**Kick-off: 1.5 mL microcentrifuge tube with a locking lid**

Laboratories store, mix, heat, freeze and spin small samples in disposable tubes. Ordinary lids pop open when a sample is boiled, and loose lids get dropped or swapped. We want a cheap, single-use tube whose lid stays with it and stays shut. Volume is 50 million a year.

**Use**
- Holds 1.5 mL shut, with at least 0.1 mL of air. Level visible; marks at 0.5, 1.0 and 1.5 mL, within 5%.
- Stays shut with a watery sample at 100 °C.
- Opened and shut by one hand, up to 20 times, with at most 40 N from the thumb, however the user holds it.
- Mouth at least 8 mm clear for pipettes. A needle can pierce the shut lid over a target at least 3 mm across.
- Spun full at 15,000 g. Stored at -86 °C; autoclaved open at 121 °C for 20 minutes.
- Nothing may leach into the sample. The outside is wiped with 70% ethanol or bleach.

**Fit**
- Hangs from the top edge of 11.0 mm rotor and rack holes, 13.5 mm apart across the tube.
- Standard outside: body 10.7 to 10.8 mm just below the rim; rim 13.0 to 13.4 mm; rim to tip 39.0 to 40.6 mm; about the last 18 mm tapers at about 17 degrees included.
- Shut, at most 46 mm tall and 22 mm long over everything. Empty, at most 1.3 g.

**Maker**
A plastics moulder with many-cavity presses. There is no room for side slides between cavities, and no labour for hand assembly.

---

## What boiling and spinning ask for

Two loads govern. The first is a shut tube at 100 °C. Air sealed in at 20 °C rises to 1.29 bar absolute and water vapour adds 1.01, so the inside stands about 1.3 bar above the room. On a 9.07 mm bore each bar pushes with 6.5 N, so the lid must resist 8.4 N while the plastic is hot and soft.

The second is the rotor. A full tube weighs 1.1 + 1.5 = 2.6 g, and at 15,000 g that becomes 0.0026 x 15,000 x 9.81 = 383 N, all hanging from the edge of the hole.

## One moulding or several

A screw cap with a gasket would hold the pressure easily. It loses because it needs two hands, can be dropped, and adds pieces that somebody or some machine must fit. A push-in lid on a strap solves the loose lid, but friction alone doesn't hold it when hot. I estimate 7 N at the nose to draw the plug cold, worth 7 x 18.7 / 9.7 = 13.5 N over its centre. At 100 °C polypropylene keeps only about a fifth of its stiffness, so the grip falls to about 3 N.

So the lid is moulded with the tube, plugs the mouth, and has a hook at its nose opposite the hinge. Hinge and hook hold it at both ends.

The material is medical polypropylene. It survives 121 °C, folds repeatedly in a thin web, resists ethanol and bleach, and is translucent enough to show the level. Polystyrene is clearer, but softens near 100 °C and cracks when folded. With no gasket or glue, the sample meets only one plastic.

## Vessel wall and marks

The outside is fixed by the holes, so the wall decides the bore. I choose 0.85 mm. Halfway up the cone, at 15,000 g, 24.5 mm of liquid presses with 3.6 MPa. The hoop stress is 3.6 x 3.02 / 0.85 = 13 MPa even if the rotor gives no support. The mouth is 9.02 mm clear at its narrowest, ample for a pipette.

The inside holds 1.68 mL below the plug. The marks sit 17.4, 25.6 and 33.3 mm above the tip, where the inside shape gives 0.496, 0.994 and 1.478 mL. They are fine ridges only 0.04 mm proud, so they can strip from a one-piece cavity.

## Hanging the tube and clearing the hook

The flange is 13.0 mm across and 1.1 mm thick. The hook reaches 2.0 mm below the rim, so a plain flange resting on the rack would leave the hook fouling the rack's top. Ten teeth, 1.0 mm high, lift the flange and leave the hook 0.1 mm clear. A solid collar of the same depth would also work, but puts a thick, slow-cooling corner next to the seal.

Outside an 11.0 mm hole, the teeth and the hinge arm bear on about 21 mm², so the average pressure in the rotor is 383 / 21 = 18 MPa.

## A seal that forgives

A smooth, tight plug would rub over its whole length and depend on two tapers matching. I use a hollow plug with one rounded bead, 9.21 mm across, seated 2.6 mm below the rim. The plug's wall is 0.6 mm nominal, so it can bend inward.

The bead passes a band of bore 0.03 mm a side narrower, with up to 0.19 mm of interference on the diameter, then snaps in below it, where 0.14 mm remains. A funnel at the mouth, 0.5 mm a side, guides it in. A heel rib under the lid lands on the back of the rim and gives the lid something to rock on.

## A latch that pressure tightens

The barb overlaps a ledge on the flange by 0.35 mm. A separate spring finger would need its own slots and room, so the whole nose of the lid is the spring. Closing, the barb rides a 25 degree ramp on the ledge and springs under it.

I estimate that a thumb under the hook's front edge swings the barb outward 0.029 mm per newton, so release takes 0.35 / 0.029 = 12 N. A pull from inside the tube bends the nose the other way and draws the barb in. The barb's top slopes 10 degrees, just under the 11.3 degree friction angle for a coefficient of 0.2.

A barb normally needs a side slide. Instead, a window in the nose, about 2.8 x 2.5 mm at the top, lets steel reach the barb's upper face in the straight pull. It lies outside the plug, so it doesn't touch the seal.

## Hinge and lid

Two bands, each 1.8 mm wide and 0.35 mm thick, join the lid to a tapered arm. Folded shut they bend round a 1.225 mm mean radius, so their surface strains 0.175 / 1.225 = 14%. That is severe, and rests on the melt flowing along the fold and orienting the plastic.

The lid is 1.8 mm deep but hollow, with a 1.0 mm plate and a 0.8 mm skirt. Cooling time goes with thickness squared, so a solid lid would take about (1.8 / 0.85)² = 4.5 times as long as the vessel wall. In the middle the plate thins to 0.6 mm over a 3.6 mm circle for the needle.

## Moulding 50 million

The tube is injection moulded with its lid flat open. The lid's parting line is then level with the flange's underside, which gives a flat parting. With 32 cavities and a 9 s cycle, a tool makes 12,800 an hour, or 50 million in about 3,900 hours. That fits in a year's 8,760, if the moulder confirms the cycle.

The hot-runner gate is at the tip, its pip sunk in a 0.25 mm dimple. Melt reaches the bands from one side, so no weld line forms in them.

Ejection has an order. The pin inside the plug draws back first, so the plug can bend in and release its bead, an undercut of 0.3 / 9.2 = 3.3%. The cavity leaves next and the marks strip. Last, a stripper pushes the tube off its core, over the 0.03 mm band.

Nothing is bought in or joined. After ejection a machine folds the lid over and presses it until the hook clicks; then the tubes are inspected and bagged. I draw the lid 30 degrees ajar, because a seated plug would merge with the bore in a single solid.

## Check against the brief

**Capacity, marks and visible level:** met. The translucent wall shows the level. There is 0.18 mL of air between the 1.5 mL level and the plug's end, against 0.1 mL asked, and the marks are within 1.5%, against 5%, read at their centres.

**Fit:** met at the drawn sizes; moulded samples are to be measured. The body is 10.8 mm just below the rim (10.7 to 10.8 asked), the rim 13.0 (13.0 to 13.4), rim to tip 39.4 (39.0 to 40.6), and the cone 18.3 long at 16.8 degrees (about 18 at 17). Body and rim sit at the ends of their ranges, so the tool must be trimmed to keep the body from growing and the rim from shrinking. The lid is 13.2 mm wide, so neighbours at 13.5 mm clear by 0.08 mm with both tubes pushed together in their holes, if all face the same way. A 10.7 mm body would use up that gap, so the lid must be made narrower if the body is trimmed that far.

**Room and mass:** met, at 41.2 mm tall, 19.9 mm long and 1.1 g, against 46 mm, 22 mm and 1.3 g.

**Pipette and needle:** met for size, with 9.02 mm clear against 8 mm and a 3.6 mm target against 3 mm. The push that a needle needs through 0.6 mm is to be tested. The pierced lid doesn't reseal.

**Boiling:** to be tested. I estimate that the hot seal lets go at 10 to 12.5 N against 8.4 N, without counting creep or the air that the plug compresses as it shuts, which raises the 8.4 N. Both must be worked out before release. Ethanol at 100 °C would push with about 16 N, and vents, so the bag must warn against heating it shut.

**Thumb force:** missed at the extremes. Opening takes about 12 N straight up and up to 29 N when pushed 30 degrees inward, but 57 N or more at 45 degrees on the hook's corner. Shutting takes about 32 N, and 42 N if the plastic is sticky. Rather than weaken the latch, I must give the nose a thumb lip before release, to keep the thumb off the hook, and ease the ledge's ramp and the bead's squeeze until sticky plastic shuts within 40 N. Both changes are to be tried with one hand at these angles, and the hot seal estimated again, because less squeeze may cost it grip. The model doesn't have these changes yet: it lacks the thumb lip and still has the steeper ramp and tighter bead.

**Twenty openings, 15,000 g, -86 °C and autoclaving:** to be tested. Polypropylene is brittle when frozen, so the tube must thaw before the lid is worked.

**Leaching and wiping:** the material suits both; extracts are to be tested.

**Captive lid, straight-pull tool and no hand assembly:** met as moulded. Two bands hold the lid, the window saves the side slide, and a machine does the folding. Whether the bands still hold after 20 openings is part of the test above.

**Cheapness:** not costed. Plastic, press time, the tool and the folding machine must be priced before release.

design.py (build123d, millimetres) builds the pieces and their assembly, and ends with product, the parts list, where each made piece names the folder of its shop programs. Its other words: bodies: what moves as one, the first standing still; holds_by: the pair that keeps a setting, or hand, or load; stops: copies that meet at the end of a range; order: each copy with the way it comes from, and how far; show: about six seconds of the product at work; stands: false if it is held, hung or bolted down; set: formed after fitting; tube: a soft hose that may be pinched shut; limbs: a latch, tab or flap that bends as part of its piece; yearly: how many are made in a year; spec: the ratings, loads, sizes and flows of such a product.

FILE: design.py
from math import pi, radians, tan

from build123d import *


# Vessel: the standard "tube 1.5", for the 11.0 bore of a rotor
RIM_Z, BARREL_D, BARREL_DRAFT = 39.4, 10.8, 0.5
CONE_H, CONE_ANGLE, TIP_R = 18.3, 8.4, 2.0
GATE_D, VESTIGE, DIMPLE_D, DIMPLE_H = 0.6, 0.15, 1.5, 0.25  # the gate's pip lies sunk in a dimple at the tip
WALL = 0.85
LEAD_IN, LEAD_IN_H = 0.5, 0.8
BAND, BAND_H, BAND_RUN = 0.03, 2.2, 0.2  # the sealing band narrows the bore, and the bead snaps in under it
FLANGE_D, FLANGE_T, EDGE_R = 13.0, 1.1, 0.2
TEETH, TOOTH_W, TOOTH_H = 10, 2.0, 1.0
LEDGE_X, LEDGE_W, LEDGE_RAMP, LAND = -7.0, 3.0, 25, 0.15  # the ramp leads the barb on
MARKS = [(17.4, 50), (25.6, 100), (33.3, 50)]  # height and arc at 0.5, 1.0 and 1.5 mL
MARK_H, MARK_RISE, MARK_RIDGES = 1.0, 0.04, 4
DRAFT = 3

# Lid
LID_D, LID_H = 13.2, 1.8
NOSE_X, NOSE_ANGLE = -10.0, 22
TAIL_X, TAIL_ANGLE = 8.5, 18
PLATE_T, SKIRT_T, ROOT_R = 1.0, 0.8, 0.3
HEEL_X, HEEL_W = 6.0, 3.0  # a rib on which the lid rocks at the back of the rim
MEMBRANE_D, MEMBRANE_T, MEMBRANE_SLOPE = 5.0, 0.6, 60  # for piercing
PLUG_H = 3.0
PLUG_T, PLUG_DRAFT = 0.6, 0.5
BEAD, BEAD_H, SQUEEZE = 0.15, 0.4, 0.14  # sealing ridge and its interference on the diameter when seated

# Latch: the whole nose is its spring. A thumb bends it up and swings the barb clear; pressure in the tube draws the barb in.
HOOK_X, HOOK_L, HOOK_W, HOOK_H, HOOK_R = -7.2, 2.3, 3.5, 2.0, 0.5
BARB, BARB_W, BARB_SLOPE, LATCH_PLAY = 0.35, 2.2, 10, 0.15  # overlap on the ledge; the barb's top slopes less than the friction angle
WINDOW_X = -8.6  # lets the steel through that forms the barb's top

# Living hinge
HINGE_W, LOOP_R, ARM_T = 4.8, 1.4, 0.8
WEB_T, WEB_W, SLOT_W = 0.35, 1.8, 1.0  # two bands
AJAR = 30

FLANGE_Z, TOP_Z, ARM_Z, HOOK_Z = RIM_Z - FLANGE_T, RIM_Z + LID_H, RIM_Z - LOOP_R, RIM_Z - HOOK_H
SEAT_Z, CEILING_Z, PLUG_Z = FLANGE_Z - TOOTH_H, TOP_Z - PLATE_T, RIM_Z - PLUG_H
SEAM_Z = RIM_Z + FLANGE_T  # the lid's parting line: level with the flange's underside when the lid lies open
BARB_X = LEDGE_X + BARB
BARB_Z = FLANGE_Z - LATCH_PLAY - BARB * tan(radians(BARB_SLOPE))
WEB_R = LOOP_R - WEB_T / 2
FOLD = Vector(TAIL_X + WEB_R, 0, RIM_Z)


def outer_r(z):
    """The vessel's outside radius at a height."""
    return BARREL_D / 2 - (FLANGE_Z - max(z, CONE_H)) * tan(radians(BARREL_DRAFT)) - max(CONE_H - z, 0) * tan(radians(CONE_ANGLE))


def bore(z, step=0):
    """A point of the vessel's inside, a step nearer to the axis."""
    return outer_r(z) - WALL - step, z


def outline(inset=0):
    """The lid's plan: a round middle, whose sides run straight on to a round nose and a square tail."""
    r, nose_x, tail_x = LID_D / 2 - inset, NOSE_X + inset, TAIL_X - inset
    front, back = (Vector(0, 1).rotate(Axis.Z, angle) for angle in (NOSE_ANGLE, -TAIL_ANGLE))
    nose_r = (r - nose_x * front.X) / (1 + front.X)
    cheek, corner = Vector(nose_x + nose_r, 0) + nose_r * front, (tail_x, (r - tail_x * back.X) / back.Y)
    with BuildSketch() as plan:
        with BuildLine():
            Polyline((tail_x, 0), corner, r * back)
            RadiusArc(r * back, r * front, -r)
            Line(r * front, cheek)
            RadiusArc(cheek, (nose_x, 0), -nose_r)
            mirror(about=Plane.XZ)
        make_face()
    return plan.sketch


def pad(x0, x1, width, corner):
    """A plan with round corners, on the middle line."""
    with BuildSketch() as plan:
        with Locations(((x0 + x1) / 2, 0)):
            RectangleRounded(x1 - x0, width, corner)
    return plan.sketch


def drafted(plan, z, to, angle=DRAFT):
    """A plan, drawn up or down from one level to another, and narrowing by its draft."""
    with BuildPart() as part:
        extrude(Pos(Z=z) * plan, amount=abs(to - z), dir=(0, 0, to - z))
        draft(part.faces().sort_by(Axis.Z)[1:-1], Plane((0, 0, z), z_dir=(0, 0, to - z)), angle)
    return part.part


def swing(flat=False):
    """The lid's move from shut: ajar, or flat open on straight bands, as moulded."""
    unrolled = Vector((pi - 2) * WEB_R if flat else 0, 0, 0)
    return Pos(FOLD + unrolled) * Rot(Y=180 if flat else AJAR) * Pos(-FOLD)


def lug(width, *corners):
    """A side view, given its width at the parting line and drafted away from there."""
    with BuildPart() as part:
        with BuildSketch(Plane.XZ):
            Polygon(*corners, align=None)
        extrude(amount=width, both=True)
        with BuildSketch(Plane.XY.offset(FLANGE_Z)):
            Rectangle(2 * LID_D, width)
        extrude(amount=LID_H, both=True, taper=DRAFT, mode=Mode.INTERSECT)
    return part.part


def vessel():
    tip, neck, rim = (outer_r(0), 0), (BARREL_D / 2, FLANGE_Z), (FLANGE_D / 2 - FLANGE_T * tan(radians(DRAFT)), RIM_Z)
    mouth, lip, seat = bore(RIM_Z - LEAD_IN_H, BAND), bore(RIM_Z - BAND_H, BAND), bore(RIM_Z - BAND_H - BAND_RUN)
    floor, pip = bore(DIMPLE_H + WALL), DIMPLE_H - VESTIGE
    root, flange = (BARREL_D - WALL) / 2, (BARREL_D + FLANGE_D) / 4
    with BuildPart() as part:
        with BuildSketch(Plane.XZ) as section:
            Polygon((0, pip), (GATE_D / 2, pip), ((GATE_D + VESTIGE) / 2, DIMPLE_H), (DIMPLE_D / 2 - DIMPLE_H, DIMPLE_H), (DIMPLE_D / 2, 0),
                    tip, (outer_r(CONE_H), CONE_H), neck, (FLANGE_D / 2, FLANGE_Z), rim, (mouth[0] + LEAD_IN, RIM_Z),
                    mouth, lip, seat, bore(CONE_H), floor, (0, floor[1]), align=None)
            for corner, radius in ((tip, TIP_R), (floor, TIP_R - WALL), (neck, EDGE_R), (rim, EDGE_R), (mouth, WALL), (lip, WALL)):
                fillet(section.vertices().sort_by_distance(corner)[0], radius)
        revolve(axis=Axis.Z)
        # Collar teeth, flush with the flange
        with BuildSketch(Plane.XY.offset(FLANGE_Z)):
            with PolarLocations(BARREL_D / 2, TEETH, start_angle=90):
                Rectangle(BARREL_D / 2, TOOTH_W)
            Circle(FLANGE_D / 2, mode=Mode.INTERSECT)
            Circle(root, mode=Mode.SUBTRACT)
        extrude(amount=-TOOTH_H, taper=DRAFT)
        # Catch ledge
        setback = (FLANGE_T - LAND) * tan(radians(LEDGE_RAMP))
        add(lug(LEDGE_W, (LEDGE_X, FLANGE_Z), (-flange, FLANGE_Z), (-flange, RIM_Z), (LEDGE_X + setback, RIM_Z), (LEDGE_X, FLANGE_Z + LAND)))
        # Hinge arm, which tapers to the bands
        add(lug(HINGE_W, (root, SEAT_Z), (FLANGE_D / 2, SEAT_Z), (TAIL_X, ARM_Z), (TAIL_X, ARM_Z + WEB_T),
                (TAIL_X - LOOP_R, ARM_Z + ARM_T), (root, ARM_Z + ARM_T)))
        # Graduations
        for z, arc in MARKS:
            levels = [z + MARK_H / 2 * (k / MARK_RIDGES - 1) for k in range(2 * MARK_RIDGES + 1)]
            with BuildSketch(Plane.XZ.rotated((0, 0, -90 - arc / 2))):
                Polygon(*((outer_r(h) + k % 2 * MARK_RISE, h) for k, h in enumerate(levels)), bore(z, -WALL / 2), align=None)
            revolve(axis=Axis.Z, revolution_arc=arc)
    return part.part


def window():
    """The opening in the lid's nose, which cores out the hook and ends on the barb's top."""
    with BuildPart() as part:
        add(drafted(pad(WINDOW_X, BARB_X + HOOK_R, BARB_W, HOOK_R), BARB_Z, TOP_Z, -DRAFT))
        split(bisect_by=Plane(Pos(BARB_X, 0, BARB_Z) * Rot(Y=BARB_SLOPE)))
    return part.part


def lid():
    crest = bore(PLUG_Z + BEAD_H, -SQUEEZE / 2)
    plug_r, lean = crest[0] - BEAD, (CEILING_Z - PLUG_Z) * tan(radians(PLUG_DRAFT))
    hook = pad(HOOK_X - HOOK_L, HOOK_X, HOOK_W, HOOK_R)
    heel = pad(HEEL_X - SKIRT_T / 2, HEEL_X + SKIRT_T / 2, HEEL_W, ROOT_R)
    with BuildSketch() as hollow:
        add(outline(SKIRT_T))
        add([hook, heel], mode=Mode.SUBTRACT)
        fillet(hollow.vertices().group_by(Axis.X)[0], HOOK_R)
    with BuildPart() as part:
        add([drafted(outline(), SEAM_Z, z) for z in (TOP_Z, RIM_Z)])
        fillet(part.edges().group_by(Axis.Z)[0], EDGE_R)
        # Hook
        add(drafted(hook, RIM_Z, HOOK_Z))
        fillet(part.edges().group_by(Axis.Z)[0], ROOT_R)
        # Hollow inside the skirt
        add(drafted(hollow.sketch, RIM_Z, CEILING_Z), mode=Mode.SUBTRACT)
        # Plug with its sealing bead
        with BuildSketch(Plane.XZ):
            with BuildLine():
                upper = TangentArc(crest, (plug_r, crest[1] + 1.5 * BEAD_H), tangent=(0, 1))
                lower = TangentArc(crest, (plug_r - BEAD, PLUG_Z), tangent=(0, -1))
                Polyline(lower @ 1, (plug_r - PLUG_T, PLUG_Z), (plug_r - PLUG_T - lean, CEILING_Z), (plug_r + lean, CEILING_Z), upper @ 1)
            make_face()
        revolve(axis=Axis.Z)
        fillet(part.edges().filter_by_position(Axis.Z, CEILING_Z - 0.01, CEILING_Z + 0.01), ROOT_R)
        # Membrane
        with BuildSketch(Plane.XY.offset(CEILING_Z)):
            Circle(MEMBRANE_D / 2)
        extrude(amount=PLATE_T - MEMBRANE_T, taper=MEMBRANE_SLOPE, mode=Mode.SUBTRACT)
        # Barb, with a lead-in under it
        back = HOOK_X - HOOK_R - LAND
        with BuildSketch(Plane.XZ):
            Polygon((back, HOOK_Z), (LEDGE_X - LAND, HOOK_Z), (BARB_X, BARB_Z - LAND), (BARB_X, BARB_Z),
                    (back, BARB_Z + (BARB_X - back) * tan(radians(BARB_SLOPE))), align=None)
        extrude(amount=BARB_W / 2, both=True)
        add(window(), mode=Mode.SUBTRACT)
    return part.part


def make_tube(flat=False):
    start = (TAIL_X, RIM_Z - WEB_R)
    end = (swing(flat) * Pos(TAIL_X - WEB_T, 0, RIM_Z + WEB_R)).position
    with BuildPart() as tube:
        add([vessel(), swing(flat) * lid()])
        # Hinge bands, rounded into the lid's tail
        with BuildSketch(Plane.XZ.offset(SLOT_W / 2)):
            with BuildLine():
                if flat:
                    Line(start, (end.X, end.Z))
                else:
                    bend = TangentArc(start, (FOLD.X, FOLD.Z), tangent=(1, 0))
                    TangentArc(bend @ 1, (end.X, end.Z), tangent=(0, 1))
                offset(amount=WEB_T / 2)
            make_face()
        web = extrude(amount=WEB_W)
        mirror(web, about=Plane.XZ)
        fillet(tube.edges().filter_by(lambda edge: abs(edge.length - WEB_W) < 0.001).sort_by_distance(end)[:4], ROOT_R)
    return tube.part


if __name__ == "__main__":
    assembly = Compound(children=[
        Location() * make_tube(),  # Tube-1
    ])

SHUT, OPEN = -AJAR, 150 - AJAR
THUMB = (swing() * Pos(HOOK_X - HOOK_L + HOOK_R, 0, HOOK_Z)).position
CROWN = (swing() * Pos(0, 0, TOP_Z)).position

product = {
    "name": "1.5 mL microcentrifuge tube with latching lid",
    "yearly": 50_000_000,
    "stands": False,
    "pieces": {"Tube": {"folder": "tube", "material": "PP medical", "finish": "#cfe2e5 translucent plastic", "set": True}},
    "bodies": {"tube": ["Tube-1"]},
    "limbs": [{"name": "lid", "of": "Tube-1", "box": [[-LID_D, -LID_D, RIM_Z + 0.01], [LID_D, LID_D, RIM_Z + LID_D]],
               "at": FOLD, "axis": [0, 1, 0], "range": [SHUT, 180 - AJAR], "holds_by": ["lid", "Tube-1"]}],
    "stops": [{"joint": "lid", "at": SHUT, "between": ["lid", "Tube-1"]}],
    "order": [{"put": ["Tube-1"]}],
    "show": [{"move": {"lid": SHUT}, "seconds": 0.5}, {"move": {"lid": SHUT}, "seconds": 1.5},
             {"move": {"lid": OPEN}, "seconds": 1.5}, {"move": {"lid": SHUT}, "seconds": 1.5}, {"move": {"lid": SHUT}, "seconds": 1}],
    "spec": {
        "mates": [["Tube-1", "tube 1.5"]],
        "wetted": ["Tube-1"], "meets": ["water", "ethanol", "bleach", "autoclave"],  # autoclaved with the lid open
        "range_c": [-86, 121], "rcf": 15000, "grams": 1.1,  # a frozen tube is thawed before its lid is worked
        "acts": [
            {"act": "snap cap close", "joint": "lid", "from": OPEN, "to": SHUT, "grip": "lid", "at": CROWN, "hold": "Tube-1",
             "by": [["lid", "Tube-1"]], "source": "worked",
             "curve": [[OPEN, 0.1], [SHUT + 11, 0.4], [SHUT + 9, 21], [SHUT + 4, 22], [SHUT + 2, 32], [SHUT + 0.5, 20], [SHUT, 32]]},
            {"act": "tube from hole", "mate": "tube 1.5 hole", "from": 0, "to": SEAT_Z, "grip": "Tube-1",
             "at": [0, -FLANGE_D / 2, FLANGE_Z], "by": ["weight"], "source": "worked", "curve": [[0, 0.03], [SEAT_Z, 0.03]]},
            {"act": "snap cap open", "joint": "lid", "from": SHUT, "to": OPEN, "grip": "lid", "at": THUMB, "hold": "Tube-1",
             "by": [["lid", "Tube-1"]], "source": "worked",
             "curve": [[SHUT, 0], [SHUT + 2, 12], [SHUT + 3, 7], [SHUT + 8, 5], [SHUT + 11, -0.2], [SHUT + 60, 0], [OPEN, 0.2]]},
        ],
    },
}
